**Background**

Car body plants and palletising integrators handle welding guns, body panels and full crates that are too heavy for the arms they own. They need a floor-mounted six-axis robot arm for heavy payloads, run from a separate cabinet. We are a machine builder and expect to sell 400 a year.

**Goals**

- Carry 245 kg (2,400 N at the tool flange) at 2.7 m from the base axis, measured to the wrist centre.
- Serve stations all round the base: a full turn, with a hard stop at its end.
- Reach over the top to at least 1.5 m behind the base axis without turning the base.
- For tools that stand off the flange, hold 1,200 N m across the wrist and 800 N m about the flange axis.
- Move at 80 degrees a second or more on the three main axes, and 130 on the wrist axes.
- Repeat a position within 0.1 mm.
- Bring one signal cable and two 8 mm air lines to the forearm for the user's tool.

**Constraints**

- Tool flange to ISO 9409-1-160-6-M10. Supply 400 V three-phase.
- Base within 800 mm wide and 1,000 mm long, connectors included.
- Mass up to 1,600 kg, for customers' cranes.
- ISO 10218-1 applies. A trapped person must be freed with the drives dead and the floor cables off.
- Indoor factory air with dust and weld spatter, three shifts. Grease must be changed without dismantling a joint.
- Works cost up to EUR 32,000 without the cabinet.
- Our milling machine takes work up to 640 x 440 mm. Larger work goes on a long router table, and its holes are drilled by hand in jigs.

The designer's answer:

## What 245 kg at 2.7 m asks of the joints

The links are 1,130 mm from shoulder to elbow and 1,258 mm from elbow to wrist centre (1,235 along, 240 up). The shoulder stands 330 mm ahead of the base axis. With the shoulder at its forward limit of 80 degrees, the reach is 330 + 1,130 sin 80° + 1,258 = 2,701 mm.

There the payload alone asks 2,400 N x 2.607 m = 6,260 N m of J2. With the links I estimate 12,600 N m. At J3 the payload asks 2,400 x 1.49 = 3,580 N m, and about 5,400 with forearm and wrist.

## Where the arm, the motors and the stop go

| Choice | Alternative | Why it loses |
|---|---|---|
| One lower arm beside the forearm, cantilevered at both joints | Parallel link that drives the forearm from below | A parallelogram locks when its crank lines up with the arm, so it has under 180 degrees. Floor work in front and reach behind lead me to 260 |
| Gas spring behind the shoulder | Larger J2 drive alone | 12,600 N m against a 7,000 N m reducer |
| Wrist motors behind the elbow | Motors at the wrist | 30 kg moved forward by 1.4 m adds about 410 N m to both J2 and J3, which the brief's 1,200 N m already takes past their ratings |
| J1 stop pin that swings 20 degrees each way | Fixed post | A 50 mm post and the dog's width leave about 340 degrees |

## Holding the arm up

The gas spring pulls on a pin 270 mm behind the shoulder and is on dead centre when the arm is upright. Its ring area is π/4 (60² - 40²) = 1,571 mm², so 120 bar gives 19 kN. A jacket round the bore keeps the pressure rise small, to about 24 kN at full reach. The lever there is 267 mm: 24 kN x 0.267 m = 6,400 N m. The drive holds the remaining 6,200, and at most about 6,400 in any other pose.

| Axis | Worst steady need, N m | Drive, rated / peak, N m | Total ratio | Speed, deg/s |
|---|---|---|---|---|
| J1 | acceleration only | 4,140 / 12,000 | 188 | 118 |
| J2 | 6,400 | 7,000 / 17,500 | 220 | 100 |
| J3 | 5,400 | 5,700 / 14,200 | 240 | 95 |
| J4 | 1,260 | 1,420 / 3,400 | 147 | 170 |
| J5 | 1,260 | 1,400 / 3,400 | 141 | 150 |
| J6 | 800 | 1,000 / 2,500 | 101 | 220 |

J4 and J5 hold the brief's 1,200 N m and about 60 for the head's own weight. J2 and J3 are listed with the load at the flange; the same 1,200 N m asks up to 7,034 and 6,034 of them. J1 turns about 3,700 kg m² at full reach (estimate), so its peak gives 3.2 rad/s² and full speed in 0.64 s.

All six reducers are bought cycloidal units. Their own main bearings carry the joints, so only J5 needs an outboard bearing. J1's unit is hollow for the cables, with its motor 165 mm to the side.

## Iron where it must be stiff, aluminium where it hangs

The lower arm is a ductile iron box about 280 x 213 mm with 14 mm walls. J2's peak bends it with about 17.5 kN m / 1.0 x 10⁶ mm³ = 18 MPa, so stiffness governs, not strength. The forearm tube is aluminium: about 27 kg a metre against 70 in iron. Over its 0.87 m iron would add 37 kg at about 0.47 m from the elbow, and ask 170 N m more of J3, which has none to spare with a long tool. J3's peak gives it about 27 MPa.

The turret's leg is a closed box on a solid foot. I estimate 165 MPa there at J2's peak, against a yield of about 300; fatigue at its blends has to be worked out, and both are to be tested.

## Three drives through one forearm

Two tubes and a 20 mm shaft run inside each other from the rear gears to the wrist. J5 and J6 then go through mitre and spur gears in the fork's cheeks. J6 has 81 of its ratio in the last reducer, so its small mitre gears carry only 2,500 / (81 x 0.85) = 36 N m.

The head's needle bearing, on a trunnion in the near cheek, lies about 0.13 m from the J5 reducer's bearings. If it took all of J4's peak it would carry 3,400 / 0.132 = 25.8 kN, under its static rating of 32 but only 1.24 times safe, where makers ask 3 of a drawn cup. Its true share beside the reducer has to be worked out before release; above 10.7 kN it needs a stronger bearing.

The cost aim decides that the spur gears stay unground. The longest lever is J1's: about 0.1 mm of play left at the centre gear after hardening, divided by the reducer's 46, moves the flange at full reach by 0.1 / 132.5 / 46 x 2,937 = 0.05 mm. The cost aim also gives all three wrist axes the same motor, and makes the mitre gears catalogue parts.

## Stopping a moving arm

J1's peak presses 12,000 / 0.271 = 44 kN on the stop pin. It leans 20 degrees over the slot's edge, so 44 / cos 20° = 47 kN acts across it with a lever of 69 mm: 47 kN x 69 mm / 12,270 mm³ = 264 MPa, against a yield of about 650 for quenched and tempered 42CrMo4. In a full-speed crash the pin bends and is replaced. J2 and J3 stop on hard polyurethane pads.

## Making 400 a year

| Pieces | Material | Process and what it asks |
|---|---|---|
| Turret, lower arm, wrist fork, head | ductile iron | Cast in printed sand, which needs no draw and allows closed boxes; 4 mm stock on machined faces |
| Base | ductile iron | Sand cast with cores; 1.5 degrees draft |
| Forearm | aluminium A356 | Sand cast on its side with cores |
| Spur gears | 16MnCr5 | Turned, hobbed, case-hardened; thinned for growth |
| Long shafts | hardened shaft steel | Ground stock, grooved and keyseated |
| Pins, neck and input shafts, tool flange | 42CrMo4 | Turned |
| Blue ring, output hub, most sleeves | steel C45 | Turned |
| Motor plate, wrist covers, seal ring | aluminium 6061-T6 | Milled or turned |
| Plates and harness bracket | DC01, S235 | Laser cut, some folded |
| Stop pads | TPU | Milled from plate |
| Window cover; guard tube | TPE; PP | Injection moulded |

Base, turret, lower arm and forearm exceed our mill. They go on the router table, so I keep their machined faces square to a few directions that jigs can reach.

Bought: motors with brakes and absolute encoders, reducers, gas spring, bearings, seals, mitre gears, connectors, rescue battery.

## Cables from floor to forearm

Thirteen lines rise through a 100 mm bore on the J1 axis. Four end at the J1 and J2 motors; nine loop into the shoulder's axis and climb inside the lower arm. Eight leave on the elbow's axis, where a steel bow on the forearm carries them round the hub. The ways in turret and lower arm are 90 mm, so made-up plugs pass. The user's cable and both air lines end at a plate on the forearm.

## Assembly and service

1. Screw the J1 reducer into the upturned turret, set it on the base, and screw the carrier from below.
2. Fit the cable tube and the J1 motor.
3. Hang the lower arm with the J2 and J3 reducers on it and add the J2 motor. Slide on the gas spring uncharged, with the arm upright.
4. Build the forearm on the bench, mount it, then add the J3 motor, fork, head and wrist gears.
5. Draw in the harness, close the covers, grease, charge the spring and test the brakes.

The rear wheels shrink toward the wrist motors (69, 64 and 46 teeth), so each motor comes out alone with its pinion. The gear rooms have plugs for changing grease.

## Check against the brief

| Target | Verdict |
|---|---|
| 245 kg at 2.7 m | Reach met, 2,701 mm at J2's forward limit; steady torque to be tested, J3 has about 5% in hand |
| Full turn with stop | Met, ±180 degrees |
| 1.5 m behind | Met: 1,130 sin 60° + 1,258 - 330 = 1,907 mm |
| 1,200 and 800 N m at the wrist | Drives rated 1,400 and 1,000, but the need is missed at full stretch, where J3 falls short; the reducers' tilting capacity is to be tested |
| 80 and 130 deg/s | Slowest axes 95 and 150; to be tested loaded |
| 0.1 mm | To be tested |
| User lines | Met |
| Flange, 400 V | Met: screw holes, centring recess and the standard's 200 mm rim; one of 212 would also overlap the heads of the seal ring's screws by 3.5 mm. 400 V met |
| Base 800 x 1,000 mm | Met, about 682 x 874, which leaves 126 mm for the side-entry hoods of the floor cables |
| 1,600 kg | Met on the estimate of 1,200 to 1,400; to be weighed |
| ISO 10218-1, rescue | J1 to J3 have hard stops; a board in the base releases each brake with the floor cables off, fed at the signal connector by a 24 V, 5 Ah battery that comes with the arm and hangs on its charger at the cell. At 6 A for all six brakes it lasts 50 minutes. The board's cover has thumb screws, since socket screws would ask a rescuer for a key; assessment to be done |
| Grease change | Met: the gear rooms have plugs, and the middle drive tube holds no grease. A bronze bush on the inner shaft would need a filling sealed in there, so the bush is of carbon, which runs dry even at the 5.6 m/s there (J6's 2,970 rpm against J5's 1,318, on 25 mm), its wear to be tested |
| Dust, spatter, three shifts | Joints have shaft seals; to be tested. The life of reducers and bearings isn't shown, and has to be calculated for a three-shift work cycle |
| EUR 32,000 | Not costed: bought units and castings must be quoted before release; unground gears, one wrist motor type and catalogue mitre gears serve it |

Weak spots:

- A load 250 mm ahead of the flange adds 600 N m at full stretch and takes J3 past its rating, so long tools need a shorter reach. The brief's 1,200 N m puts it 264 mm ahead, so J3 needs a motor and reducer for 5,400 + 2,400 x 0.264 = 6,034 N m and a tenth over for the estimate, about 6,640, and a wider elbow round them. J2, at up to 6,400 + 634 = 7,034 before that drive's extra weight, then needs a stronger gas spring, to be worked out.
- A crash or a fall crushes the stop pads. ISO 10218-1 wants the stops to hold at rated load and full speed, so the lugs behind the pads of J2 and J3 have to be calculated for that before release, and thickened if they fall short. A link must be slung before its brake is released. The board releases all brakes but J1's in short pulses only, so that an unslung link sinks in small steps; the pulse has to be tested.
- The fork's far cheek is soft, so the wrist depends on its needle bearing, whose share of the load is still open.

Open points, not yet in the model that follows:

- This holds up its release: J3's drive and elbow with the gas spring, the rescue battery with its charger, the sums still owed for the needle bearing, the stop lugs, the leg's fatigue and the life of reducers and bearings, and the quotes for bought units and castings.

design.py (build123d, millimetres) builds the pieces and their assembly, and ends with product, the parts list, where each made piece names the folder of its shop programs. Its other words: bodies: what moves as one, the first standing still; joins: how the copies of a body hold; joints: a tree, each at 0 in the pose drawn; stops: copies that meet at the end of a range; loops: pins that close a linkage; couples: gears, screws, belts and cables; followers: pushed along until they touch; cables: drawn only; order: each copy with the way it comes from, and how far; show: about six seconds of the product at work; stands: false if it is held, hung or bolted down; mounted: what a wall, door or bench holds; pushed: stays until it is moved on; yearly: how many are made in a year; spec: the ratings, loads, sizes and flows of such a product; drives: what moves each axis; tools: tool points with their payload. Part 1 of 6:

FILE: design.py
import math
from bisect import bisect
from collections import namedtuple
from copy import deepcopy
from functools import cache
from itertools import accumulate, pairwise

from build123d import *

# The robot faces -x. Its near side, with the motors, is -y; the lower arm stands on the far side, +y.

X, Y, Z, O = Vector(1, 0, 0), Vector(0, 1, 0), Vector(0, 0, 1), Vector(0, 0, 0)
CUT, KEEP = Mode.SUBTRACT, Mode.INTERSECT

# ---------------------------------------------------------------- axes
SHOULDER = Vector(-330, 0, 730)
ARM, RISE, FOREARM, HAND = 1130, 240, 1235, 236
ELBOW = SHOULDER + ARM * Z
CREST = ELBOW + RISE * Z  # on the forearm's axis, above the elbow
WRIST = CREST - FOREARM * X
RANGE = {"J1": (-180, 180), "J2": (-60, 80), "J3": (-180, 80), "J4": (-360, 360), "J5": (-125, 125), "J6": (-360, 360)}

# ---------------------------------------------------------------- shop sizes
STOCK = 4  # on the machined faces of castings
DRAFT = 1.5
CAST_GAP = 5  # between raw faces of two large castings that pass each other
LEAD, BREAK = 0.5, 0.3  # lead-in chamfers; the break on cut edges that a hand meets
PLAY, TIGHT, SNUG = 0.04, 0.02, 0.01  # off a pilot; in a press fit; on a dowel (m6) or in a small bearing (k5)
BOND, LOOSE, FLOAT = 0.02, 0.2, 0.6  # room for retaining compound in a keyed hub; off a loose pilot; beside a floating bearing
BACKLASH, SHIM = 0.02, 0.5  # off each tooth, in modules; behind each mitre gear, chosen at assembly to set its mesh
GROWTH = 0.001  # of a gear in the quench; the spur gears' flanks aren't ground, so they are hobbed thinner by what it takes of the backlash
PITCH = {3: 0.5, 4: 0.7, 5: 0.8, 6: 1, 8: 1.25, 10: 1.5, 12: 1.75, 16: 2, 20: 2.5}
CORE = {3: 2.5, 4: 3.3, 5: 4.2, 6: 5, 8: 6.8, 10: 8.5, 12: 10.2, 16: 14, 20: 17.5}
CLEAR = {3: 3.4, 4: 4.5, 5: 5.5, 6: 6.6, 8: 9, 10: 11, 12: 13.5, 16: 17.5, 20: 22}
HEAD = {3: 5.5, 4: 7, 5: 8.5, 6: 10, 8: 13, 10: 16, 12: 18, 16: 24, 20: 30}  # ISO 4762
SUNK = {5: 10, 6: 11, 8: 15, 10: 18, 12: 20, 16: 26}
CARRIER_WASHER, END_WASHER, PINION_WASHER, RING_WASHER = (17, 30, 3), (9, 28, 3), (13.5, 44, 4), (4.3, 12, 1)  # ISO 7089 M16, ISO 7094 M8 and M12, ISO 7093 M4
# Grease ports take a taper plug DIN 906 or a nipple DIN 71412, which seal in the thread and need no seat: size, pitch, the plug's length and how far it stands out.
PORT, PORT_PITCH, PORT_PLUG = 12, 1.5, (10, 2)
CIRCLIPS = {15: (14.3, 1, 3.6), 20: (19, 1.2, 4), 35: (34, 1.5, 2.3), 55: (52, 2, 7.2)}  # DIN 471, by shaft: groove, thickness, lug
PLAIN_RING = 35  # a snap ring without lugs, for a shallow groove; its third size is its width
Key = namedtuple("Key", "wide high long shaft hub twin")  # DIN 6885; shaft, hub: depths of the keyways; twin: two square-ended keys, opposite
# At the drives' peak the twin keys bear 54 MPa in the train of J6 and 118 MPa at most in that of J5, counting one and a half keys; at rated torque under 50.
SHAFT_KEY, LONG_KEY, TUBE_KEY = Key(6, 6, 18, 3.5, 2.8, True), Key(6, 6, 22, 3.5, 2.8, True), Key(8, 5, 18, 3.1, 2.2, True)
MOTOR_KEY, WRIST_KEY = Key(10, 8, 50, 5, 3.3, False), Key(6, 6, 40, 3.5, 2.8, False)
GAUGE = (6, 8)  # a reamed hole in each of two links; the two pins of a gauge enter them when the axis is at zero
ZERO_LINE = 3  # the width of the engraved zero line of J4


def spaced(count, first=0.0):
    return [first + 360 * k / count for k in range(count)]


def grouped(middles, offsets):
    return [m + side * o for m in middles for o in offsets for side in ((-1, 1) if o else (1,))]


# ---------------------------------------------------------------- bought units
# Servo motors: square frame, length over the brake, pilot, bolt circle, screw, flange, shaft and its length, key, thread in the shaft's end, encoder cap, kg.
Motor = namedtuple("Motor", "frame long pilot circle screw flange shaft reach key end cap kg")
J1_MOTOR = Motor(200, 215, 180, 235, 12, 18, 35, 79, MOTOR_KEY, (12, 28), (100, 40), 27)
J2_MOTOR = Motor(180, 295, 114.3, 200, 12, 18, 35, 79, MOTOR_KEY, (12, 28), (92, 42), 33)
J3_MOTOR = Motor(180, 212, 114.3, 200, 12, 18, 35, 79, MOTOR_KEY, (12, 28), (62, 24), 24)
WRIST_MOTOR = Motor(130, 188, 110, 145, 8, 12, 22, 55, WRIST_KEY, (8, 19), (88, 46), 10)
BRAKE_LONG, MOTOR_SHOULDER = 58, 5
# Cycloidal reducers, measured from the carrier's face: diameters of carrier, case, its flange and the bore; where case and
# flange begin, where the flange ends; length; screws of case and carrier as (size, [(circle, angles)]); ratio; kg;
# the dowel in the carrier's face as ((diameter, length), circle, angle)
Reducer = namedtuple("Reducer", "carrier body flange bore begins front back long case_screws face_screws ratio kg dowel", defaults=(None,))
J1_GEAR = Reducer(376, 400, 450, 140, 26, 36, 62, 135, (12, [(424, spaced(24, 7.5))]), (16, [(300, spaced(18))]), 46, 118)
J2_GEAR = Reducer(330, 352, 396, 36, 50, 72, 102, 160, (12, [(374, spaced(32, 5.625))]), (16, [(270, grouped(spaced(4), (19, 32)))]), 220, 102)
J3_GEAR = Reducer(282, 300, 344, 36, 43, 56, 84, 145, (12, [(322, spaced(16, 11.25))]), (16, [(236, grouped(spaced(4), (17, 32)))]), 240, 68, ((16, 40), 236, 45))
RING_SCREWS = (220, grouped(spaced(4, 45), (0, 11, 22)))  # they clamp the flange of the J4 reducer between blue ring and forearm
J4_GEAR = Reducer(150, 200, 236, 50, 10, 31, 47, 103, (8, [RING_SCREWS]), (12, [(126, spaced(16, 11.25))]), 51, 22)
J5_GEAR = Reducer(178, 190, 216, 28, 8, 24, 54, 58, (6, [(202, spaced(24, 7.5))]), (8, [(164, grouped((90, 270), (5.5, 16.5, 27.5)))]), 41, 13, ((12, 28), 150, 45))
FLANGE_GROUPS = spaced(3, 140)
J6_GEAR = Reducer(148, 160, 192, 40, 10, 18, 34, 70, (8, [(176, spaced(12, 15))]), (8, [(128, grouped(FLANGE_GROUPS, (11, 33))), (82, grouped(FLANGE_GROUPS, (17,)))]), 81, 10)
BEARINGS = {"61826": (130, 165, 18), "6011": (55, 90, 18), "6007": (35, 62, 14),
            "3204": (20, 47, 20.6), "6204": (20, 47, 14), "6904": (20, 37, 9), "6804": (20, 32, 7), "3202": (15, 35, 15.9), "22208": (40, 80, 28)}

# ---------------------------------------------------------------- base
PLATE, PLATE_HIGH, PLATE_CORNER, BASE_PARTING = 660, 45, 60, 20
FEET = (135, 70, 6)  # the reliefs between the feet: half widths along x and y, depth
BASE_TOP, J1_FACE, BASE_CEILING = 205, 200, 168
CONE = [(0, 30), (288, 30), (288, PLATE_HIGH - 1), (275, PLATE_HIGH + 1, 12), (245, BASE_TOP - 3, 6), (236, BASE_TOP + STOCK), (0, BASE_TOP + STOCK)]
FLOOR_HOLES = [Vector(sx * a, sy * b, PLATE_HIGH) for sx in (-1, 1) for sy in (-1, 1) for a, b in ((292, 232), (232, 292))]
SPOT_FACE = (44, 3)  # under each floor bolt
JACK_HOLES = [Vector(sx * 296, sy * 296, PLATE_HIGH) for sx in (-1, 1) for sy in (-1, 1)]
DOWEL_HOLES = [Vector(-306, side * 172, PLATE_HIGH) for side in (-1, 1)]
BOX_END, BOX_HALF, BOX_TOP, BOX_SEAT, BOX_RIM = 514, 192, 226, 184, 28  # the connector box; its end is milled to BOX_SEAT
BOX_SCREWS = [Vector(BOX_END - 12, side * BOX_SEAT, z) for side in (-1, 1) for z in range(38, 179, 28)]
EARTH = Vector(440, -BOX_HALF - 8, 145)
BOX_INSIDE, BOX_ROOM = BOX_SEAT - 18, (176, 464)  # half its opening; half the wider room behind the rim, and where that ends
INNER_EARTH = Vector(EARTH.X, -BOX_INSIDE, EARTH.Z)
SIDE_FACE, SIDE_FLOOR, SIDE_WIDE, SIDE_LOW, SIDE_TOP = -338, -264, 196, 8, 156  # the battery box
SIDE_SCREWS = [Vector(sx * 89, SIDE_FACE, z) for sx in (-1, 1) for z in (SIDE_LOW + 19, SIDE_TOP - 9)]  # thumb screws; the lower ones leave room for fingers above the floor
SHEET = 2
BOARD, BOARD_HOLES, BOARD_AT, STANDOFF = (110, 92, 1.6), (100, 82), Vector(-20, SIDE_FLOOR, 92), 12
BOARD_CORNER = 3
BRAKE_PLUGS, SUPPLY_PLUG, BACKUP_PLUGS, CELL_PLUG = [(13 * k - 42, -27) for k in range(6)], (43, -31), [(-36, 40), (-27, 40)], (2, 40)
BATTERY, BATTERY_AT = (30, 54, 18), Vector(58, SIDE_FLOOR, 102)
INLETS = [(-95, 140), (-95, 75)]  # heavy-duty connectors of size 24 B, as (y, z)
INLET_CUT, INLET_SCREWS = (112, 36), (130, 32)
USER_INLET, AIR_INLETS = (60, 140), [(45, 75), (95, 75)]
TUBE_D, TUBE_BORE, TUBE_FLANGE, TUBE_TOP, TUBE_SCREWS = 110, 100, (150, 8), 410, (132, spaced(4, 45))
COLLAR = (116, 10)
J1_DRAIN, DRAIN_RISE = Vector(0, 258, 184), 122  # its plug on the far side; the radius at which it rises into the reducer
# The stop pin of J1 swings in a slot behind the skirt. The turret's dog tips it over, so that J1 has its whole turn.
# It holds the drive's peak, 44 kN at the dog, with 260 MPa. A crash at full speed, reach and load brings 7.8 kJ: the pin bends over the slot's edge
# at 15.6 kN m and takes them in 29 degrees, 10 degrees of J1. After 34 it lies on the slot's slope, still in the dog's way. A bent pin is replaced
STOP_PIVOT, STOP_PIN, STOP_SWING = Vector(271, 0, 110), (50, -22, 200), 20  # the pin's diameter and ends; degrees to each side
STOP_FLOOR, STOP_EDGE, STOP_FOLD, STOP_PLAY, STOP_WALL = 76, 172, 54, 1, 14  # the slot's floor and edge; its slope from upright; room and wall beside the pin
STOP_BOSS, STOP_BORE = (60, 216, 322), 20.5  # round the pivot's screw: diameter, x from, to; the screw's hole
BULKHEAD, BASE_PORT, BASE_PORT_D = 22, Vector(312, -112, 92), 96  # beside the slot a wall holds the harness

# ---------------------------------------------------------------- turret
SKIRT, SKIRT_D, DECK, DECK_UNDER, DECK_D, CHAMBER = 226, 486, 408, 388, 500, 372
J1_SEAT, J1_PILOT = J1_FACE + J1_GEAR.back, 38
J1_CASE_THREAD, J1_FLARE, J1_ROOM = 22, 30, 220  # the grease room widens to its radius only above the case's blind holes
DOG_ROOT, DOG_TIP, DOG_Z, DOG_STEM = (238, 26), (300, 16), (254, 298), 278  # radius and half width; from, to; the radius of the stem above it
DOG_TOPS, DOG_BLEND = (362, 400), 40  # the band beside the stem, and the stem, run up into the leg and leave no notch under it; the stem is blended in
# Under the leg the grease room stays narrow: a haunch ties the deck to the skirt, clear of the reducer and the centre gear
HAUNCH_ANGLE, HAUNCH_CHORD = 198, 132  # its middle; it runs out along a chord this far from the axis
HAUNCH_R, HAUNCH_Z, HAUNCH_BLEND = (150, J1_GEAR.body / 2 + CAST_GAP), (350, 341), 10  # radii and underside: at its nose, at its wall
J1_MODULE, J1_PINION, J1_WHEEL = 2.5, 26, 106
J1_MOTOR_AT = Vector(J1_MODULE * (J1_PINION + J1_WHEEL) / 2, 0, 458)
MOTOR_PAD = (J1_MOTOR_AT.X - 96, J1_MOTOR_AT.X + J1_MOTOR.frame / 2, -J1_MOTOR.frame / 2, 93)  # narrower beside the cable tube and the horn
WHEEL_FACE, WHEEL_WIDE, WHEEL_SCREWS, WHEEL_SUNK = 345, 22, (154, spaced(6)), 11
FORK_PAD, FORK_PAD_HOLES = (-70, 140, 350, 397, 266), (-50, 10, 70, 128)  # x from, to; z from, to; face
DECK_PLUGS = [Vector(-78, -112, DECK + 8), Vector(-72, 92, DECK + 8)]
DECK_BOSS, MOTOR_RIB = Vector(172, -142, 424), 12
J2_FACE, J2_FLOOR, J2_MOTOR_FACE, BARREL_END = -30, -65, -182, 10  # along y
BARREL = [(0, BARREL_END + STOCK), (207, BARREL_END + STOCK), (210, 0), (208, -96, 16), (187, -104, 10), (183, -290), (0, -290)]
CUP_RIM = [(-220, -272), (220, -216)]  # its slanted rim as (z, y) from the shoulder
LEG, LEG_Y = [(-470, 612), (-254, 341, 70), (-120, 341), (-120, DECK - 2), (-203, DECK - 2, 38), (-203, 612)], (-150, 8)
LEG_ROOM, LEG_WALL = [(-433, 610), (-276, 412, 14), (-240, 412, 10), (-222, 490, 40), (-222, 610)], (38, 22)  # the leg is a closed box on a solid foot; near and far wall
LEG_BLENDS = (10, 8)  # into the cup, and round its foot into the deck
LEG_POCKET = [(-338, 503, 14), (-218, 524, 12), (-268, 408, 14)]
LEG_PANEL, LEG_PANEL_DEEP = [(-362, 518, 8), (-213, 531, 3), (-213, 366, 3), (-240, 366, 30)], 4  # the shallow field round that window, inside the leg's rim
BUTTRESS = [(-10, 520, -380, -246, -186), (100, 478, -300, -222, -170), (220, 412, -212, -136, -110)]  # y, top, front, foot, back
# The horn: outlines as (x, z, radius) at its near face, its shoulder and its far rim.
HORN_Y, HORN_WALL = (114, 133, 176), 15
HORN = [[(-30, 390, 0), (-10, 690, 60), (110, 836, 90), (553, 812, 75), (556, 690, 200), (463, 490, 120), (170, 390, 0)],
        [(-42, 390, 0), (-22, 694, 60), (100, 852, 90), (568, 868, 125), (582, 700, 200), (480, 478, 120), (185, 390, 0)],
        [(-46, 390, 0), (-26, 696, 60), (96, 862, 90), (586, 918, 150), (598, 700, 200), (490, 470, 120), (192, 390, 0)]]
HORN_DISH = [[(-20, 418, 10), (2, 688, 50), (112, 828, 80), (542, 818, 80), (554, 694, 180), (458, 494, 100), (190, 418, 20)],
             [(-30, 414, 10), (-10, 692, 50), (102, 846, 80), (564, 896, 130), (580, 702, 180), (478, 482, 100), (200, 414, 20)]]
# Behind the horn a closed box beam takes the balancer's pull down to the deck: its outside, its room, its far face, the core's windows
BEAM = [(10, 360, 0), (10, 412, 20), (420, 784, 70), (550, 784, 56), (550, 684, 100), (458, 494, 100), (150, 360, 0)]
BEAM_ROOM = [(70, 426, 8), (436, 758, 10), (436, 658, 58), (520, 658, 10), (445, 504, 70), (228, 426, 30)]  # cored right up to the pivot's boss
BEAM_FACE, BEAM_WINDOWS = 204, [(250, 510), (390, 590)]
PIVOT = Vector(494, 235, 716)  # the balancer's rear pin, at the face of its boss
CRANK = 270  # from the shoulder to the balancer's front pin
CRANK_EYE, HORN_RELIEF = 46, 166  # the radius of that pin's lug; the y to which the horn's rim is lowered where the lug and its cap pass
PIN_D, PIN_SEAT, PIN_COLLAR, CAP = 50, 55, (64, 10), (72, 8)
# Each eye of the balancer runs on a sealed spherical roller bearing (98 kN, for a pull of 24), which takes up the pins' misalignment.
# The outer ring lies between a lip and a circlip, and the cap clamps the inner ring to the pin's shoulder through a spacer
EYE, EYE_AT, EYE_LIP, PIN_SHOULDER, PIN_CAP_AT = (104, 42), 35, 72, 48, 60  # diameter and width; its middle, from the pin's boss
EYE_CLIP = (83.5, 2.5, 5)  # DIN 472 80: groove, thickness, width
# The gas presses on the ring between the balancer's piston and rod, and flows over into a jacket round the bore: charged to 120 bar with the arm upright,
# it pulls with 19 kN there and 24 at full reach
GAS_ROD, GAS_BORE, GAS_JACKET, GAS_ENDS, GAS_PORT = 40, 60, (70, 104), (88, 424), 6
HORN_PORT, HORN_CLAMP = Vector(40, HORN_Y[0], 512), Vector(62, HORN_Y[0], 715)  # the way of the arm's harness; the clamp of the turret's own cables
HORN_HOLES = [(60, 620), (200, 740), (340, 776)]  # for a user's clamps
J2_LUG, J2_STOP_R, J2_STOP_Y = (84, 103), (203, 250), (13, 66)  # angles from the rear, over the top
J2_STOP_ENDS, J2_STOP_ROOT = (222, -20), (-50, -8)  # where the front and the rear stop end; each slopes out of the barrel between these two y
LUG_GROOVE, LUG_HOLES = ((86.5, 89.5), 3), (236, (120, 145))  # angles and depth; radius and y of two tapped holes in the root's front flank
# The pads are hard polyurethane, 70 Shore D, and meet their lugs flat. They bear the loaded arm at rest (13 MPa at J2, 24 at J3) and a slow run at the drive's peak
# (35 and 66 MPa), and give 14 mm before their screws' heads are reached. A fall or a crash crushes them, so a link is slung before its brake is released
J2_PAD, J3_PAD, PAD_SCREWS, PAD_SEAT = (46, 52, 26), (19, 66, 26), 30, 6  # wide, long, thick; between the screws; under their heads
PAD_GAP = 0.5  # degrees left to a pad at the end of the range

# ---------------------------------------------------------------- lower arm, from the shoulder
# Rows: z, inner and outer y, half width, fullness.
ARM_ROWS = [(-206, 108, 312, 206, 3.6), (30, 108, 326, 212, 3.6), (130, 124, 380, 188, 3.6), (215, 162, 440, 162, 3.7), (310, 193, 464, 147, 3.9),
            (460, 216, 462, 142, 4.2), (630, 230, 443, 140, 4.4), (800, 230, 420, 140, 4.4), (900, 222, 404, 142, 4.2),
            (990, 194, 378, 158, 3.7), (1095, 160, 344, 184, 3.4), (ARM + 184, 156, 318, 184, 3.2)]
ARM_WALL, ARM_LENGTHS = 14, (-150, 300, 830, 1260)
J2_SEAT, J3_FACE = J2_FACE + J2_GEAR.back, 62
J3_SEAT, J3_COLLAR = J3_FACE + J3_GEAR.back, 124
J2_RING, J2_STOP_RING, J2_RING_HOLES = 424, ((96, 186), (200, 226)), (424, [115, 130, 145, 160, 175])
HUB_FACES, HUB_PORT, HUB_COVER, HUB_SCREWS = (326, 338), 120, 170, (148, spaced(4, 45))
GROMMET_HOLE = 90  # every way of the harness lets its made-up plugs through
ARM_PADS = [(640, 449), (930, 403)]  # for a user's clamps: z, face
HUB_PLUGS = (72, (90, 270))  # plugged clamping holes
HUB_DRAINS = [(Vector(0, 133, -J2_RING / 2), -Z), (Vector(190, 210, ARM), X)]  # where the old grease of J2 and J3 leaves
OVAL, OVAL_Z, OVAL_FACE, OVAL_WALL = (120, 172), 628, 236, 18
J3_LUGS, J3_STOP_Y = [((171, 183), (192, 211)), ((254, 272), (216, 234))], (J3_COLLAR, 192)  # angles, radii; the inner and the outer stops pass each other as cast
J3_FIN, J3_FIN_ROOT = 42, 88  # degrees that each of the forearm's two stops covers with its pad; the y down to which the wall under them is solid
# Behind the oval window a clamp holds the harness, and the arm has an earth screw
ARM_CLAMP, ARM_EARTH = Vector(0, 405, OVAL_Z - 30), Vector(40, 405, OVAL_Z + 24)

# ---------------------------------------------------------------- forearm, from the crest
NOSE, LEDGE, MOTOR_FACE, GEAR_FLOOR = -870, 160, 195, 80
# Rows: x, bottom, top, far and near side, fullness near and far.
FOREARM_ROWS = [(NOSE - STOCK, -121, 121, 121, 121, 2, 2), (-780, -119, 119, 119, 119, 2, 2), (-420, -119, 119, 119, 119, 2, 2),
                (-300, -120, 121, 119, 124, 2.3, 2), (-190, -130, 124, 119, 136, 2.8, 2), (-80, -160, 130, 119, 150, 3.3, 2),
                (30, -178, 146, 126, 158, 3.7, 2), (140, -178, 164, 176, 160, 4, 2.3), (225, -174, 167, 186, 160, 4, 2.3), (330, -170, 164, 186, 160, 4, 2.3)]
FOREARM_WALL, LEDGE_THICK = 14, 28
# A wall with a shaft seal closes the grease room behind the J4 reducer. From the nose: its face at the rim and at the hub, and the seal's mouth
J4_ROOM, J4_POCKET, J4_BACK_SEAL = (76, 82, 98), 88, (55, 72, 8)
J4_PLUGS = [Vector(NOSE + 67, 112, side * 62) for side in (-1, 1)]  # on the far side, to fill and to drain it
SHROUD = [(200, 260), (232, 165, 0), (284, 70, 200), (318, -66, 110), (236, -200), (236, -260), (400, -260), (400, 260)]
SIDE_FLAT = (-790, -400, -107)
ELBOW_CUP, CUP_BLEND, J3_FLOOR, J3_MOTOR_FACE, CUP_END = 330, 36, 30, -85, 102
ELBOW_RIM = [(-190, -70), (120, -184, 60), (190, -186)]  # (z, y) from the elbow
J3_PLUG = Vector(0, J3_MOTOR_FACE + 8, 112 - RISE)
STOP_RING, STOP_RING_HOLES = (186, 306, 192, 84), (358, [198, 230, 262, 294])  # angles, radius, face
TOP_PADS = [(-780, 44, 96, 150), (-318, 42, 42, 146), (-220, 42, 42, 145), (-82, 44, 44, 182), (125, 44, 44, 183)]  # x, long, wide, top
SERVICE, SERVICE_AT, SERVICE_SCREWS = (168, 116), Vector(-218, -142, -2), (146, 94)
SERVICE_RIM = (12, 19)  # its pad is cored from behind: what stays beside and under the plate
SERVICE_SOCKET, SERVICE_AIR = (8, 22), [(-22, -26), (26, -26)]
BOSS_FACE = -172
BRACKET_HOLES = [[(16, 42), (16, 12), (-16, -2)], [(206, 62), (206, 14)]]
BAR_HOLES = [[(x, 80), (x, -2)] for x in (110, 152)]
BLOCK, BLOCK_AT, BLOCK_SCREWS = (124, 56, 11), Vector(-172, -24, -RISE - 14), (96, 34)
# The wheels get smaller toward the motors, so that each motor comes out alone with its pinion
# J6 has most of its ratio in its reducer, so that its small mitre gears carry only 36 N m at the drive's peak: 1350 MPa on the flank, 470 at the root.
REAR_MODULE, REAR_PINIONS, REAR_WHEELS, REAR_WIDE = 2, {"J4": 24, "J5": 24, "J6": 37}, {"J4": 69, "J5": 64, "J6": 46}, 14
MOTOR_ANGLES = {"J4": 13, "J5": 128, "J6": 235}  # from the far side, over the top
GEAR_PLANES = {"J4": 101, "J5": 118, "J6": 135}
PINION_HUB = 36
PLATE_SCREWS, PLATE_DOWELS = [(56, 102), (34, -94), (-104, 0), (-57, 112), (-106, -96), (134, 21)], [(-84, 0), (52, -72)]
PLATE_GRIP = 15  # under the heads of the motor plate's sunk screws
DOWEL = (8, 20)  # of each pair the first is round and the second a diamond pin, which forgives their distance
CHAMBER_PLUGS, FILLER, VENT = (140, tuple(MOTOR_ANGLES.values())), (34, -58), (28, 106)  # plugged clamping holes; where grease enters and leaves the gear chamber
J4_KEEPERS, J5_KEEPERS = (98, (10, 125, 240)), (70, spaced(3, 90))  # screws whose washers hold the tubes' fixed bearings
J6_KEEPER, J6_KEEPER_SCREWS = (66, 34, 5), (54, (0, 180))  # it clamps the inner shaft's fixed bearing in the motor plate: outside, bore, thickness
GUARD, GUARD_COLLAR = (78, 73, 370, 0.6), (84, 3)  # it keeps cables and hoses off the turning tube: outside, bore, length, draft
GATE_FLAT = 40.5  # from the axis to a flat on the collar, which keeps the gate's vestige off the seat
# On the far side a bracket takes the harness from the elbow's loop; beside it five lines enter the forearm, and two clamps lead the others to the wrist motors
BRACKET_AT, BRACKET_WIDE, BRACKET_FOOT, BRACKET_HIGH, BRACKET_THICK = Vector(-258, 128, -20), 90, 78, 214, 8  # the inner side of its web, on its pad
BRACKET_BEND = 10  # inside radius
BRACKET_SCREWS = [(-x, side * 28) for x in (38, 64) for side in (-1, 1)]
# The bracket goes on as a bow beyond the lower arm's hub, and holds the harness in two more clamps, one close to the elbow's axis
BOW_RADIUS, BOW_FOOT, BOW_ANGLE = 80, 385, 40  # the harness's bends; the y at which it leaves the elbow's axis, and its way from there, from the rear over the top
BOW_CLAMPS = (98, -20)  # the first from the axis; the x of the second
BOW_ROOT = (-90, -30)  # from the web's middle, downward: where the bow leaves the web and passes the harness
USER_PORT, USER_PORT_D = BRACKET_AT + 46 * X, 76
BUNDLE_CLAMP, BUNDLE_SCREWS, BUNDLE_D = (86, 30, 66), 66, 48  # DIN 3015-1, group 6
CLAMP, CLAMPS, CLAMP_PITCH = (84, 28, 22), [Vector(-60, 124, 62), Vector(150, 181, 62)], 16
J4_TUBE, J5_TUBE, SHAFT = (55, 40), (35, 25), 20
STEADY = (J5_TUBE[1] - 0.3, 20)  # a bush at the middle of the inner shaft keeps it from whirling; it is of carbon and runs dry, for grease in there couldn't be changed without dismantling

# ---------------------------------------------------------------- wrist, from its centre
RING_D, RING_NOSE, RING_FRONT, RING_STEP, RING_BACK = 244, 194, 287, 320, FOREARM + NOSE
J4_FACE, J4_SEAL = RING_BACK - J4_GEAR.back, (160, 180, 10)
HUB_D, HUB_FRONT, HUB_PILOT, FORK_FLANGE = 216, 259, 88, 237
# A straight driver passes the fork's cheeks to every screw; where the near cheek bars it, a dowel stands in place of a screw
FORK_SCREWS, FORK_DOWEL = (194, grouped((90, 270), (0, 10, 20, 30)) + [167, 193, 230]), ((8, 24), 194, 211)
FORK_BACK, FORK_SEAT = FORK_FLANGE - 2.5, 172  # the flange's back as cast; outside this diameter it is faced for the screws' heads
NECK = [(0, 40), (54, 40), (56, 160, 150), (72, 204, 60), (73, FORK_BACK, 8), (HUB_D / 2, FORK_BACK), (HUB_D / 2, HUB_FRONT + STOCK), (0, HUB_FRONT + STOCK)]
NEAR_IN, NEAR_FLOOR, NEAR_FACE, NEAR_COVER, NEAR_NOSE, NEAR_HALF, NEAR_END = -45, -58.6, -86, 13, 120, 65, 146
NEAR_SCREWS = [(x, side * z) for x, z in ((-97, 48), (-3, 55), (119, 42)) for side in (-1, 1)]
FAR_IN, FAR_FACE, FAR_D, FAR_COVER, FAR_RIM, FAR_POCKET = 72, 128, 244, 32, 7, 21
FAR_SCREWS = [(115 * math.cos(math.radians(a)), 115 * math.sin(math.radians(a))) for a in (100, 153, 207, 260)] + [(x, side * z) for x, z in ((80, 91), (135, 55), (214, 30)) for side in (-1, 1)]
GUSSET, GUSSET_THICK = [(30, 112), (72, 108), (106, 86), (146, 52)], 24  # it ties the reducer's ring to the neck
J5_FACE = 66
WRIST_MODULE, SPUR_WIDE, NEAR_TEETH, FAR_TEETH = 2, 14, 25, (35, 46, 45)  # far: pinion, idler, wheel
J6_CROSS = 2 * WRIST_MODULE * NEAR_TEETH
FAR_IDLER = WRIST_MODULE * (FAR_TEETH[1] + FAR_TEETH[2]) / 2
J5_CROSS = FAR_IDLER + WRIST_MODULE * (FAR_TEETH[0] + FAR_TEETH[1]) / 2
NEAR_GEARS, FAR_GEARS = 68, 132  # from the middle to the inner side of the spur gears
Mitre = namedtuple("Mitre", "module teeth face toe back")  # from the apex to its front, and to the bearing behind its shim
SMALL_MITRE, LARGE_MITRE = Mitre(2.5, 20, 10, 18.5, 38), Mitre(3, 25, 10, 32, 52)
SLEEVE_D, SLEEVE_NOSE, SLEEVE_FLANGE, SLEEVE_SCREWS, FAR_SLEEVE = 60, 33, (79, 4.4), (70, (90, 210, 330)), 84
SLEEVE_LIP = SMALL_MITRE.back + BEARINGS["3204"][2]
# The head's outboard support shares the wrist's tilting moment with the J5 reducer. A needle bearing HK6012 runs in the head's grease, behind a seal,
# on the hardened and ground nose of a bearing sleeve
TRUNNION_NEEDLE, TRUNNION_SEAL = (SLEEVE_D, 68, 12), (SLEEVE_D, 75, 4)
TRUNNION_D, TRUNNION_NOSE = SLEEVE_D - 2 * SNUG, 28  # h6 once the sleeve's own bearing is pressed in
HEAD_SLEEVE_NOSE, MITRE_ROOM = TRUNNION_NEEDLE[1] / 2 + 1, (64, 30)  # the room's diameter, and the y of its floor
NECK_SEAT, NECK_FLAT, NECK_SCREWS = J6_CROSS + SLEEVE_LIP, 27.5, (SLEEVE_SCREWS[0], (90, 180, 270))  # the neck sleeve; its flat passes the mitre gear of J5
IDLER_PIN = (12, 20, 12.5, 12)  # shank, head and boss, the head's length, pressed length; the head stands in the near cover
IDLER_STUD = (44, 4, 1)  # the far idler's stud: its foot's diameter and thickness, the step above it
FAR_DOWELS, FAR_DOWEL_DEEP = [(108, side * 72) for side in (-1, 1)], 14
# Grease goes in at one plug of each room and out at the other: the neck with the near gear case, the far gear case, the head
FORK_PLUGS, FAR_PLUGS, HEAD_PLUGS = [Vector(210, 0, 74), Vector(64, -72, NEAR_HALF)], [(-32, 0), (J5_CROSS, 0)], 54
HEAD_HUB, HEAD_NECK, HEAD_DISC, HEAD_DISC_Y = 96, 40, 200, (50, 70)
HEAD_BACK, HEAD_FLOOR, J6_FACE = 126, 135, 214  # ahead of the centre
# A web on each side of the neck leads the tool's moment past the housing's thin back wall into its cone. The far one is blended into the disc;
# the near one lies behind the cheek and further ahead, clear of the fork at the ends of J5, and its milled face ends in a round step
HEAD_WEB, HEAD_BLEND = [(-60, -20), (-146, -76), (-146, 76), (-60, 20)], 12
NEAR_WEB_THICK, NEAR_WEB_AHEAD = 26, 3
HEAD_STEP, HEAD_STEP_R, HEAD_STEP_HALF = HEAD_BACK - 1, 3, 76
HEAD_FRONT, HEAD_SPIGOT = J6_FACE - J6_GEAR.front, (200, 3)  # the spigot centres the seal ring
HOUSING = [(0, HEAD_BACK), (72, HEAD_BACK, 8), (92, 143), (115, 169, 14), (115, HEAD_FRONT + HEAD_SPIGOT[1] + STOCK), (0, HEAD_FRONT + HEAD_SPIGOT[1] + STOCK)]
SEAL_RING, SEAL_RING_SCREWS = (226, 16.5), (215, spaced(16, 11.25))
FLANGE_D, FLANGE_RECESS = 200, (100, 8)  # ISO 9409-1-160-6-M10: the rim, the centring recess, H8, and the holes
TOOL_SCREWS, TOOL_DOWEL = (160, spaced(6, 30)), (160, [0])
TOOL_THREAD, TOOL_DOWEL_DEEP = 15, 12  # all are blind, so that nothing reaches the seal behind the flange


# ================================================================ sketches
def polar(r, angle, at=(0, 0)):
    return at[0] + r * math.cos(math.radians(angle)), at[1] + r * math.sin(math.radians(angle))


def outline(points):
    """A face through corners (a, b); a third number rounds that corner."""
    spots, ends = [Vector(*p[:2]) for p in points], []
    for k, here in enumerate(spots):
        r = points[k][2] if len(points[k]) > 2 else 0
        back, ahead = (spots[k - 1] - here).normalized(), (spots[(k + 1) % len(spots)] - here).normalized()
        half = math.radians(back.get_angle(ahead)) / 2
        ends.append([here + back * (r / math.tan(half)), here + (back + ahead).normalized() * (r / math.sin(half) - r), here + ahead * (r / math.tan(half))] if r else [here])
    edges = []
    for corner, following in zip(ends, ends[1:] + ends[:1]):
        edges += [Edge.make_three_point_arc(*corner)] if len(corner) > 1 else []
        edges += [Edge.make_line(corner[-1], following[0])] if (corner[-1] - following[0]).length > 1e-6 else []
    face = Face(Wire(edges))
    return face if face.normal_at().Z > 0 else -face


def disc(d, at=(0, 0)):
    return Face(Wire.make_circle(d / 2, Plane((*at, 0))))


def oblong(wide, high, r=0, at=(0, 0)):
    return outline([(at[0] + sx * wide / 2, at[1] + sy * high / 2, r) for sx, sy in ((-1, -1), (1, -1), (1, 1), (-1, 1))])


def span(a0, a1, b0, b1, r=0):
    return oblong(abs(a1 - a0), abs(b1 - b0), r, ((a0 + a1) / 2, (b0 + b1) / 2))


def sector(angles, radii, at=(0, 0)):
    inner, outer = ([Vector(*polar(r, a, at)) for a in (angles[0], sum(angles) / 2, angles[1])] for r in radii)
    return Face(Wire([Edge.make_three_point_arc(*outer), Edge.make_line(outer[2], inner[2]), Edge.make_three_point_arc(*inner[::-1]), Edge.make_line(inner[0], outer[0])]))


def belt(a, ra, b, rb):
    """The outline round two circles."""
    heading = math.degrees(math.atan2(b[1] - a[1], b[0] - a[0]))
    side = math.degrees(math.acos((ra - rb) / math.dist(a, b)))
    p, q = [Vector(*polar(ra, heading + t, a)) for t in (side, 180, -side)], [Vector(*polar(rb, heading + t, b)) for t in (-side, 0, side)]
    return Face(Wire([Edge.make_three_point_arc(*p), Edge.make_line(p[2], q[0]), Edge.make_three_point_arc(*q), Edge.make_line(q[2], p[0])]))


def united(*faces, blend=0):
    """One face from several, its corners rounded by blend."""
    face = faces[0].fuse(*faces[1:]).clean().faces()[0]
    sharp = [v for v in face.vertices() if len(meeting := [e for e in face.edges() if e.distance_to(v) < 1e-6]) == 2
             and abs(meeting[0].tangent_at(Vector(v)).dot(meeting[1].tangent_at(Vector(v)))) < 0.999] if blend else []
    return face.fillet_2d(blend, sharp) if sharp else face


def thinning(teeth):
    """What is hobbed off each tooth of a spur gear, in modules."""
    return round(BACKLASH + GROWTH * teeth * math.tan(math.radians(20)), 3)


def flank(module, teeth, thinned=BACKLASH):
    """Radius and half angle of an involute tooth, from root to tip."""
    r = module * teeth / 2
    base, involute = r * math.cos(math.radians(20)), lambda a: math.tan(a) - a
    half = lambda at: math.degrees((math.pi / 2 - thinned) * module / (2 * r) + involute(math.radians(20)) - involute(math.acos(min(base / at, 1))))
    start = max(base, r - 1.25 * module)
    return [(at, half(at)) for at in (r - 1.25 * module, start, (start + r + module) / 2, r + module)]


def toothed(module, teeth):
    rows, edges = flank(module, teeth, thinning(teeth)), []
    for a in spaced(teeth):
        up, down = [Vector(*polar(r, a - h)) for r, h in rows], [Vector(*polar(r, a + h)) for r, h in rows[::-1]]
        stem = rows[1][0] > rows[0][0] + 1e-6
        edges += [Edge.make_line(*up[:2])] if stem else []
        edges += [Edge.make_three_point_arc(*up[1:]), Edge.make_line(up[3], down[0]), Edge.make_three_point_arc(*down[:3])]
        edges += [Edge.make_line(*down[2:])] if stem else []
        edges.append(Edge.make_line(down[3], Vector(*polar(rows[0][0], a + 360 / teeth - rows[0][1]))))
    return Face(Wire(edges))


# ================================================================ places
def across(way, level=0.0):
    """The plane square to an axis, at that coordinate. Its own x and y are the two other axes, in their order."""
    plane = Plane.YZ if way.X else Plane.XZ if way.Y else Plane.XY
    return Plane(Vector(*map(abs, way)) * level, plane.x_dir, plane.z_dir)


def spot(way, level, a, b):
    return across(way, level).from_local_coords((a, b))


def ring(at, way, circle, angles):
    return [at + spot(way, 0, *polar(circle / 2, a)) for a in angles]


def rings(at, way, screws):
    return [p for circle, angles in screws[1] for p in ring(at, way, circle, angles)]


def corners(at, way, size):
    return [at + spot(way, 0, sa * size[0] / 2, sb * size[1] / 2) for sa in (-1, 1) for sb in (-1, 1)]


def pose(at, way=Z, x=None, turn=0.0):
    """Puts a piece's z along way."""
    return Plane(at, x or across(way).x_dir, way).location * Rot(0, 0, turn)


def meshed(turn, teeth, toward, other):
    """How far a spur gear is turned so that it meshes with one, itself turned, from which it lies toward that angle."""
    return toward + 180 - 180 / other - (turn - toward) * teeth / other


# ================================================================ features, added to the part in work
def prism(shape, way, a, b, mode=Mode.ADD, draft=0.0):
    """A sketch extruded along an axis, from coordinate a to b."""
    plane, ahead = across(way, a), Vector(*map(abs, way)) * math.copysign(1, b - a)
    face = plane * shape
    face = face if face.normal_at().dot(ahead) > 0 else -face
    add(Solid.extrude_taper(face, ahead * abs(b - a), draft), mode=mode) if draft else extrude(face, abs(b - a), dir=ahead, mode=mode)


def drawn(shape, way, a, parting, b, mode=Mode.ADD):
    """The same with draft to both sides of a mould's parting."""
    prism(shape, way, parting, a, mode, DRAFT)
    prism(shape, way, parting, b, mode, DRAFT)


def spun(profile, at=O, way=Z, mode=Mode.ADD):
    """A half section (radius, length) revolved about the axis through at."""
    revolve(pose(at, way) * (Plane.XZ * outline(profile)), Axis(at, way), mode=mode)


def chamfered(profile, size=LEAD):
    """A turned half section with its square outside corners broken."""
    area, out = sum(a[0] * b[1] - b[0] * a[1] for a, b in zip(profile, profile[1:] + profile[:1])), []
    for k, p in enumerate(profile):
        here = Vector(*p[:2])
        back, ahead = Vector(*profile[k - 1][:2]) - here, Vector(*profile[(k + 1) % len(profile)][:2]) - here
        c = p[2] if len(p) > 2 else min(size, 0.4 * back.length, 0.4 * ahead.length)
        outside = ahead.cross(back).Z * area > 0 and abs(back.dot(ahead)) < 1e-6 and p[0] > 0 and c
        out += [tuple(here + side.normalized() * c)[:2] for side in (back, ahead)] if outside else [p[:2]]
    return out


def stepped(outer, inner=()):
    """The half section of a turned piece from its steps, each (diameter, from, to), outside and inside."""
    line = lambda steps: [p for d, a, b in steps for p in ((d / 2, a), (d / 2, b))]
    points = line(outer) + line(inner or [(0, outer[0][1], outer[-1][2])])[::-1]
    return chamfered([p for k, p in enumerate(points) if p != points[k - 1]])


# What is machined. way points out of the metal.
Flat = namedtuple("Flat", "name way level shape high")  # all inside shape is cleared, from level to high above it
Seat = namedtuple("Seat", "name way at d deep fit", defaults=(False,))  # a round pocket; a fit has a lead-in
# Holes are through, blind, reamed, tapped or tapped through. fine: a pitch that isn't the coarse one; flat: drilled with a flat floor, close under the thread.
Holes = namedtuple("Holes", "name way spots d deep kind sunk fine flat", defaults=("through", None, None, False))


def pitch_of(h):
    return h.fine or PITCH[h.d]


def core_of(h):
    return h.d - h.fine if h.fine else CORE[h.d]


def hole_end(h):
    return h.deep + ((2 if h.flat else 3) * pitch_of(h) if h.kind == "tapped" else 0.5 if h.kind == "reamed" else 0)


def hole_section(h):
    core, end = core_of(h) if h.kind == "tapped" else h.d, hole_end(h)
    point = 0.3 * core if h.kind in ("tapped", "blind", "reamed") and not h.flat else 0
    mouth = [(h.sunk[0] / 2, STOCK + 2), (h.sunk[0] / 2, -h.sunk[1]), (h.d / 2, -h.sunk[1])] if h.sunk else [(h.d / 2, STOCK + 2)]
    thread = [(h.d / 2, -h.deep), (core / 2, -h.deep)] if h.kind == "tapped" else []
    return [(0, STOCK + 2), *mouth, *thread, (core / 2, -end), (0, -end - point)]


def cutters(f):
    """The metal that a feature takes away."""
    if isinstance(f, Flat):
        return [Solid.extrude(across(f.way, f.level) * f.shape, f.way * f.high)]
    if isinstance(f, Seat):
        mouth = [(0, 1), (f.d / 2 + LEAD + 1, 1), (f.d / 2, -LEAD)] if f.fit else [(0, 1), (f.d / 2, 1)]
        half, spots = [*mouth, (f.d / 2, -f.deep), (0, -f.deep)], [f.at]
    else:
        half, spots = hole_section(f), f.spots
    tool = Solid.revolve(Plane.XZ * outline(half), 360, Axis.Z)
    return [pose(p, f.way) * tool for p in spots]


def machine(features):
    for kinds in (Flat, Seat, Holes):
        if tools := [tool for f in features if isinstance(f, kinds) for tool in cutters(f)]:
            add(tools, mode=CUT)


def keyway(key, d, a, b):
    """Through a hub, on +x; for twin keys on -x too."""
    reach = d / 2 + key.hub
    prism(span(-reach * key.twin, reach, -key.wide / 2, key.wide / 2), Z, a, b, CUT)


def keyseats(key, d, middle):
    """For twin keys in a shaft along z; their round ends lie beyond the keys."""
    return [Flat("keyseat", side * X, side * (d / 2 - key.shaft), oblong(key.wide, key.long + key.wide, key.wide / 2, (0, middle)), key.shaft + 6) for side in (1, -1)]


def groove_of(d, at):
    """Diameter, from and to of the groove for a circlip that begins there."""
    return CIRCLIPS[d][0], at - 0.05, at + CIRCLIPS[d][1] + 0.05


def groove(d, at):
    floor, a, b = groove_of(d, at)
    spun([(floor / 2, a), (d / 2 + 1, a), (d / 2 + 1, b), (floor / 2, b)], mode=CUT)


def boss(d, at, way, long, mode=Mode.ADD):
    """A cast boss whose face lies at that place."""
    spun([(0, -long), (d / 2 + 0.1 * long, -long), (d / 2, 0, 2), (0, 0)], at, way, mode)


def brushed(sheet, thick):
    """Breaks the cut edges of a folded sheet, on both sides."""
    rims = [edge for face in sheet.faces() if 2 * face.area > thick * face.outer_wire().length for edge in face.edges()]
    chamfer([edge for edge in rims if rims.count(edge) == 1], BREAK)


def gauge_hole(way, at):
    return Holes("gauge", way, [at], *GAUGE, "reamed")


def ports(name, way, spots, wall):
    """Grease ports through a wall."""
    return Holes(name, way, spots, PORT, wall, "tapped through", fine=PORT_PITCH)


def deep_ports(name, way, spots, long):
    """Grease ports at the mouths of longer ways."""
    return Holes(f"{name} way", way, spots, PORT - PORT_PITCH, long, "blind"), Holes(name, way, spots, PORT, 15, "tapped", fine=PORT_PITCH)


def dowel_spots(at, way, dowel):
    return ring(at, way, dowel[1], dowel[2:])


def aim(way, angle):
    return spot(way, 0, *polar(1, angle))


def flank_at(at, angle, side, radii, ys, back=0):
    """The middle of a lug's flank, and the way that it faces: toward greater angles (side 1) or smaller. It may be set back from that angle."""
    way = aim(Y, angle + side * 90)
    return at + spot(Y, sum(ys) / 2, *polar(sum(radii) / 2, angle)) - back * way, way


def stop_outline(angles, radii, pad, at):
    """A stop between two angles. Its flank is set back from the first by a pad's thickness, so that the pad is pressed evenly."""
    room = oblong(radii[1] - radii[0] + 40, 2 * pad[2], 0, (sum(radii) / 2, 0))
    return (sector(sorted(angles), radii, at) - Pos(*at) * Rot(0, 0, angles[0]) * room).face()


def pad_holes(at, way):
    return Holes("pad", way, [at + side * PAD_SCREWS / 2 * Y for side in (-1, 1)], 6, 13, "tapped")

# ================================================================ lofted bodies
def section(x, y0, y1, z0, z1, n, mid, slope):
    """The outline across X at x: y0 to y1 wide at height mid, z0 to z1 high. n: 2 an ellipse, 6 nearly square, as (above, below).
    Both halves lean in from mid by slope, the draft."""
    y, half, edges = (y0 + y1) / 2, (y1 - y0) / 2, []
    for high, power in zip((z1 - mid, z0 - mid), n):
        lean = min(slope * abs(high), 0.6 * half)
        turns = [k * math.pi / 400 for k in range(401)]
        rise = [abs(math.sin(t)) ** (2 / power) if 0 < k < 400 else 0 for k, t in enumerate(turns)]
        fine = [Vector(x, y + (half - lean * r) * math.copysign(abs(math.cos(t)) ** (2 / power), math.cos(t)), mid + high * r) for t, r in zip(turns, rise)]
        run = [0, *accumulate((b - a).length for a, b in zip(fine, fine[1:]))]
        spots = [(bisect(run, s := run[-1] * k / 12) - 1, s) for k in range(1, 12)]
        points = [fine[0], *(fine[i] + (fine[i + 1] - fine[i]) * ((s - run[i]) / (run[i + 1] - run[i])) for i, s in spots), fine[-1]]
        ways = [Vector(0, -lean, way * high).normalized() * (run[-1] / 12) for way in (1, -1)]
        edges.append(Edge.make_spline(points, ways, parameters=list(range(13)), scale=False))
    return Wire(edges)


def octagon(x, y0, y1, z0, z1, far=0.98, near=0.6):
    """Its corners lie on such a section, at these parts of the half sizes."""
    half = [(far, near), (near, far), (-near, far), (-far, near)]
    return Wire.make_polygon([(x, (y0 + y1 + side * u * (y1 - y0)) / 2, (z0 + z1 + side * v * (z1 - z0)) / 2) for side in (1, -1) for u, v in half])


def barrel_end(row, depth):
    """Rows that close an end like a barrel about y, with a rounded rim."""
    x, y0, y1, z0, z1, n, mid = row
    inset = lambda f: 0.16 * (y1 - y0) * (1 - f) ** 1.5
    return [(x + depth * (1 - math.sqrt(1 - f * f)), y0 + inset(f), y1 - inset(f), z0 * f, z1 * f, n, mid) for f in (0.12, 0.2, 0.3, 0.4, 0.5, 0.6, 0.7, 0.8, 0.87, 0.93, 0.97, 0.99, 1)]


def even(rows, count):
    """Rows at even steps, on curves that pass through the given ones and never overshoot them."""
    flat = [(*r[:5], *r[5], r[6]) for r in rows]
    steps = [math.hypot(b[0] - a[0], max(abs(v - u) for u, v in zip(a[1:5], b[1:5]))) for a, b in zip(flat, flat[1:])]
    rates = [[(v - u) / h for u, v in zip(a, b)] for a, b, h in zip(flat, flat[1:], steps)]
    slopes = [rates[0], *([2 * p * q / (p + q) if p * q > 0 else 0 for p, q in zip(a, b)] for a, b in zip(rates, rates[1:])), rates[-1]]
    out = []
    for i in range(count):
        s, k = i * sum(steps) / (count - 1), 0
        while k < len(steps) - 1 and s > steps[k]:
            s, k = s - steps[k], k + 1
        t, h = s / steps[k], steps[k]
        r = [(1 + 2 * t) * (1 - t) ** 2 * a + t * (1 - t) ** 2 * h * p + t * t * (3 - 2 * t) * b + t * t * (t - 1) * h * q for a, b, p, q in zip(flat[k], flat[k + 1], slopes[k], slopes[k + 1])]
        out.append((*r[:5], (r[5], r[6]), r[7]))
    return out


def sections(rows, at, wall=0.0, barrels=False, count=26, facets=False):
    """The outlines of a body along at's X through rows (x, y0, y1, z0, z1, n, mid); with wall, of the room inside it.
    With facets they are octagons."""
    if wall:
        slope = lambda k, i: (rows[min(k + 1, len(rows) - 1)][i] - rows[max(k - 1, 0)][i]) / (rows[min(k + 1, len(rows) - 1)][0] - rows[max(k - 1, 0)][0])
        rows = [(r[0], *(r[i] + wall * math.hypot(1, slope(k, i)) * (1 if i % 2 else -1) for i in range(1, 5)), *r[5:]) for k, r in enumerate(rows)]
    if barrels:
        first, last = (rows[0][0] + wall, *rows[0][1:]), (rows[-1][0] - wall, *rows[-1][1:])
        rows = barrel_end(first, first[4]) + rows[1:-1] + barrel_end(last, -last[4])[::-1]
    return [at * (octagon(*r[:5]) if facets else section(*r, math.tan(math.radians(DRAFT)))) for r in even(rows, count)]


def lengths(solid, levels):
    """A long loft in lengths along z, each with faces of its own."""
    for z in levels:
        solid, rest = solid.split(Plane.XY.offset(z), Keep.BOTH)
        yield deepcopy(rest)
    yield solid

# ================================================================ base
STOP_SIDES = [STOP_PIVOT.X + side * (STOP_PIN[0] / 2 + STOP_PLAY) for side in (-1, 1)]


def stop_reach(z):
    """From the slot's middle to the side of the leaning pin, at that height."""
    return (z - STOP_PIVOT.Z) * math.tan(math.radians(STOP_SWING)) + STOP_PIN[0] / 2 / math.cos(math.radians(STOP_SWING))


def stop_slope(z):
    return stop_reach(STOP_EDGE) + (z - STOP_EDGE) * math.tan(math.radians(STOP_FOLD))


def both_sides(half):
    return outline(half + [(-y, *rest) for y, *rest in half[::-1]])


@cache
def base_outside():
    with BuildPart() as p:
        drawn(oblong(PLATE, PLATE, PLATE_CORNER), Z, -STOCK, BASE_PARTING, PLATE_HIGH)
        for way, half in ((Y, FEET[0]), (X, FEET[1])):
            prism(outline([(-half - 6, -STOCK - 2), (half + 6, -STOCK - 2), (half - 2, FEET[2]), (2 - half, FEET[2])]), way, -PLATE, PLATE, CUT)
        prism(outline([(-BOX_HALF - 2, BASE_PARTING), (BOX_HALF + 2, BASE_PARTING), (BOX_HALF - 3, BOX_TOP, 36), (3 - BOX_HALF, BOX_TOP, 36)]), X, 120, BOX_END + STOCK)
        spun([(0, BASE_TOP - 9), (251, BASE_TOP - 9), (260, BOX_TOP + 1), (0, BOX_TOP + 1)], mode=CUT)
        half = SIDE_WIDE / 2
        prism(outline([(-half - 1, SIDE_LOW - 1), (half + 1, SIDE_LOW - 1), (half + 3, BASE_PARTING), (half, SIDE_TOP + 1, 8), (-half, SIDE_TOP + 1, 8), (-half - 3, BASE_PARTING)]), Y, -200, SIDE_FACE - STOCK)
        for at in JACK_HOLES:
            spun([(0, -STOCK - 1), (19, -STOCK - 1), (16, 8, 3), (0, 8)], Vector(at.X, at.Y, 0), Z, CUT)
        spun(CONE)
        prism(span(-4, 62, -256, -230, 5), Z, 150, 198, draft=DRAFT)  # pad for the zero mark
        prism(span(-24, 24, 230, J1_DRAIN.Y + STOCK, 5), Z, 110, 198, draft=DRAFT)
        spun([(0, -12), (24, -12), (15, 0, 3), (0, 0)], EARTH, -Y)
    return p.part


@cache
def base_room():
    with BuildPart() as p:
        prism(span(-BOX_INSIDE, BOX_INSIDE, 38, BOX_TOP - 16, 24), X, 150, BOX_END + 50)
        prism(span(-BOX_ROOM[0], BOX_ROOM[0], 38, BOX_TOP - 16, 24), X, 150, BOX_ROOM[1])
        boss(28, INNER_EARTH, Y, 16, CUT)
        prism(disc(2 * 274), Z, 0, BOX_TOP, CUT)
        spun([(0, -40), (232, -40), (232, 22, 6), (260, 46, 14), (236, BASE_CEILING - STOCK, 20), (0, BASE_CEILING - STOCK)])
        prism(span(-400, 400, -400, SIDE_FLOOR + 14), Z, 20, 200, CUT)
        prism(disc(TUBE_D - 2 * STOCK), Z, 100, BASE_TOP + 44)
        prism(span(-BOX_SEAT + 20, BOX_SEAT - 20, 40, 150, 16), X, 100, 300)
        trough = both_sides([(50, STOP_FLOOR - STOP_WALL, 12), (50, 116, 20), (76, STOP_EDGE - 12, 20), (stop_slope(BOX_TOP) + 30, BOX_TOP - 6)])
        prism(trough, X, STOP_SIDES[0] - STOP_WALL, STOP_SIDES[1] + STOP_WALL, CUT)
        prism(disc(STOP_BOSS[0], (STOP_PIVOT.Y, STOP_PIVOT.Z)), X, *STOP_BOSS[1:], CUT)
        prism((span(-BOX_HALF, -44, 30, 164) - disc(BASE_PORT_D, (BASE_PORT.Y, BASE_PORT.Z))).face(), X, BASE_PORT.X - BULKHEAD, BASE_PORT.X, CUT)
    return p.part


@cache
def stop_slot():
    knee, top = STOP_PIVOT.Z + 22, BOX_TOP + 6
    with BuildPart() as p:
        prism(both_sides([(stop_reach(knee), STOP_FLOOR, 6), (stop_reach(knee), knee), (stop_reach(STOP_EDGE), STOP_EDGE, 12), (stop_slope(top), top)]), X, *STOP_SIDES)
    return p.part


@cache
def battery_room():
    with BuildPart() as p:
        prism(span(-82, 82, 42, SIDE_TOP - 14, 10), Y, SIDE_FLOOR, SIDE_FACE - 50)
    return p.part


BOARD_POSTS = corners(BOARD_AT, Y, BOARD_HOLES)
BATTERY_SCREWS = [BATTERY_AT + side * (BATTERY[1] / 2 + 5) * Z for side in (-1, 1)]
BATTERY_PORT = Vector(58, SIDE_FLOOR, 54)
BOX_END_STOCK = outline([(BOX_END - BOX_RIM - 10, -BOX_SEAT - 24, 11), (BOX_END + 24, -BOX_SEAT - 24, 11), (BOX_END + 24, BOX_SEAT + 24, 11), (BOX_END - BOX_RIM - 10, BOX_SEAT + 24, 11),
                         (BOX_END - BOX_RIM - 10, BOX_SEAT, 11), (BOX_END, BOX_SEAT, SHEET + 1), (BOX_END, -BOX_SEAT, SHEET + 1), (BOX_END - BOX_RIM - 10, -BOX_SEAT, 11)])
STOP_SCREW = Vector(STOP_BOSS[2], STOP_PIVOT.Y, STOP_PIVOT.Z)
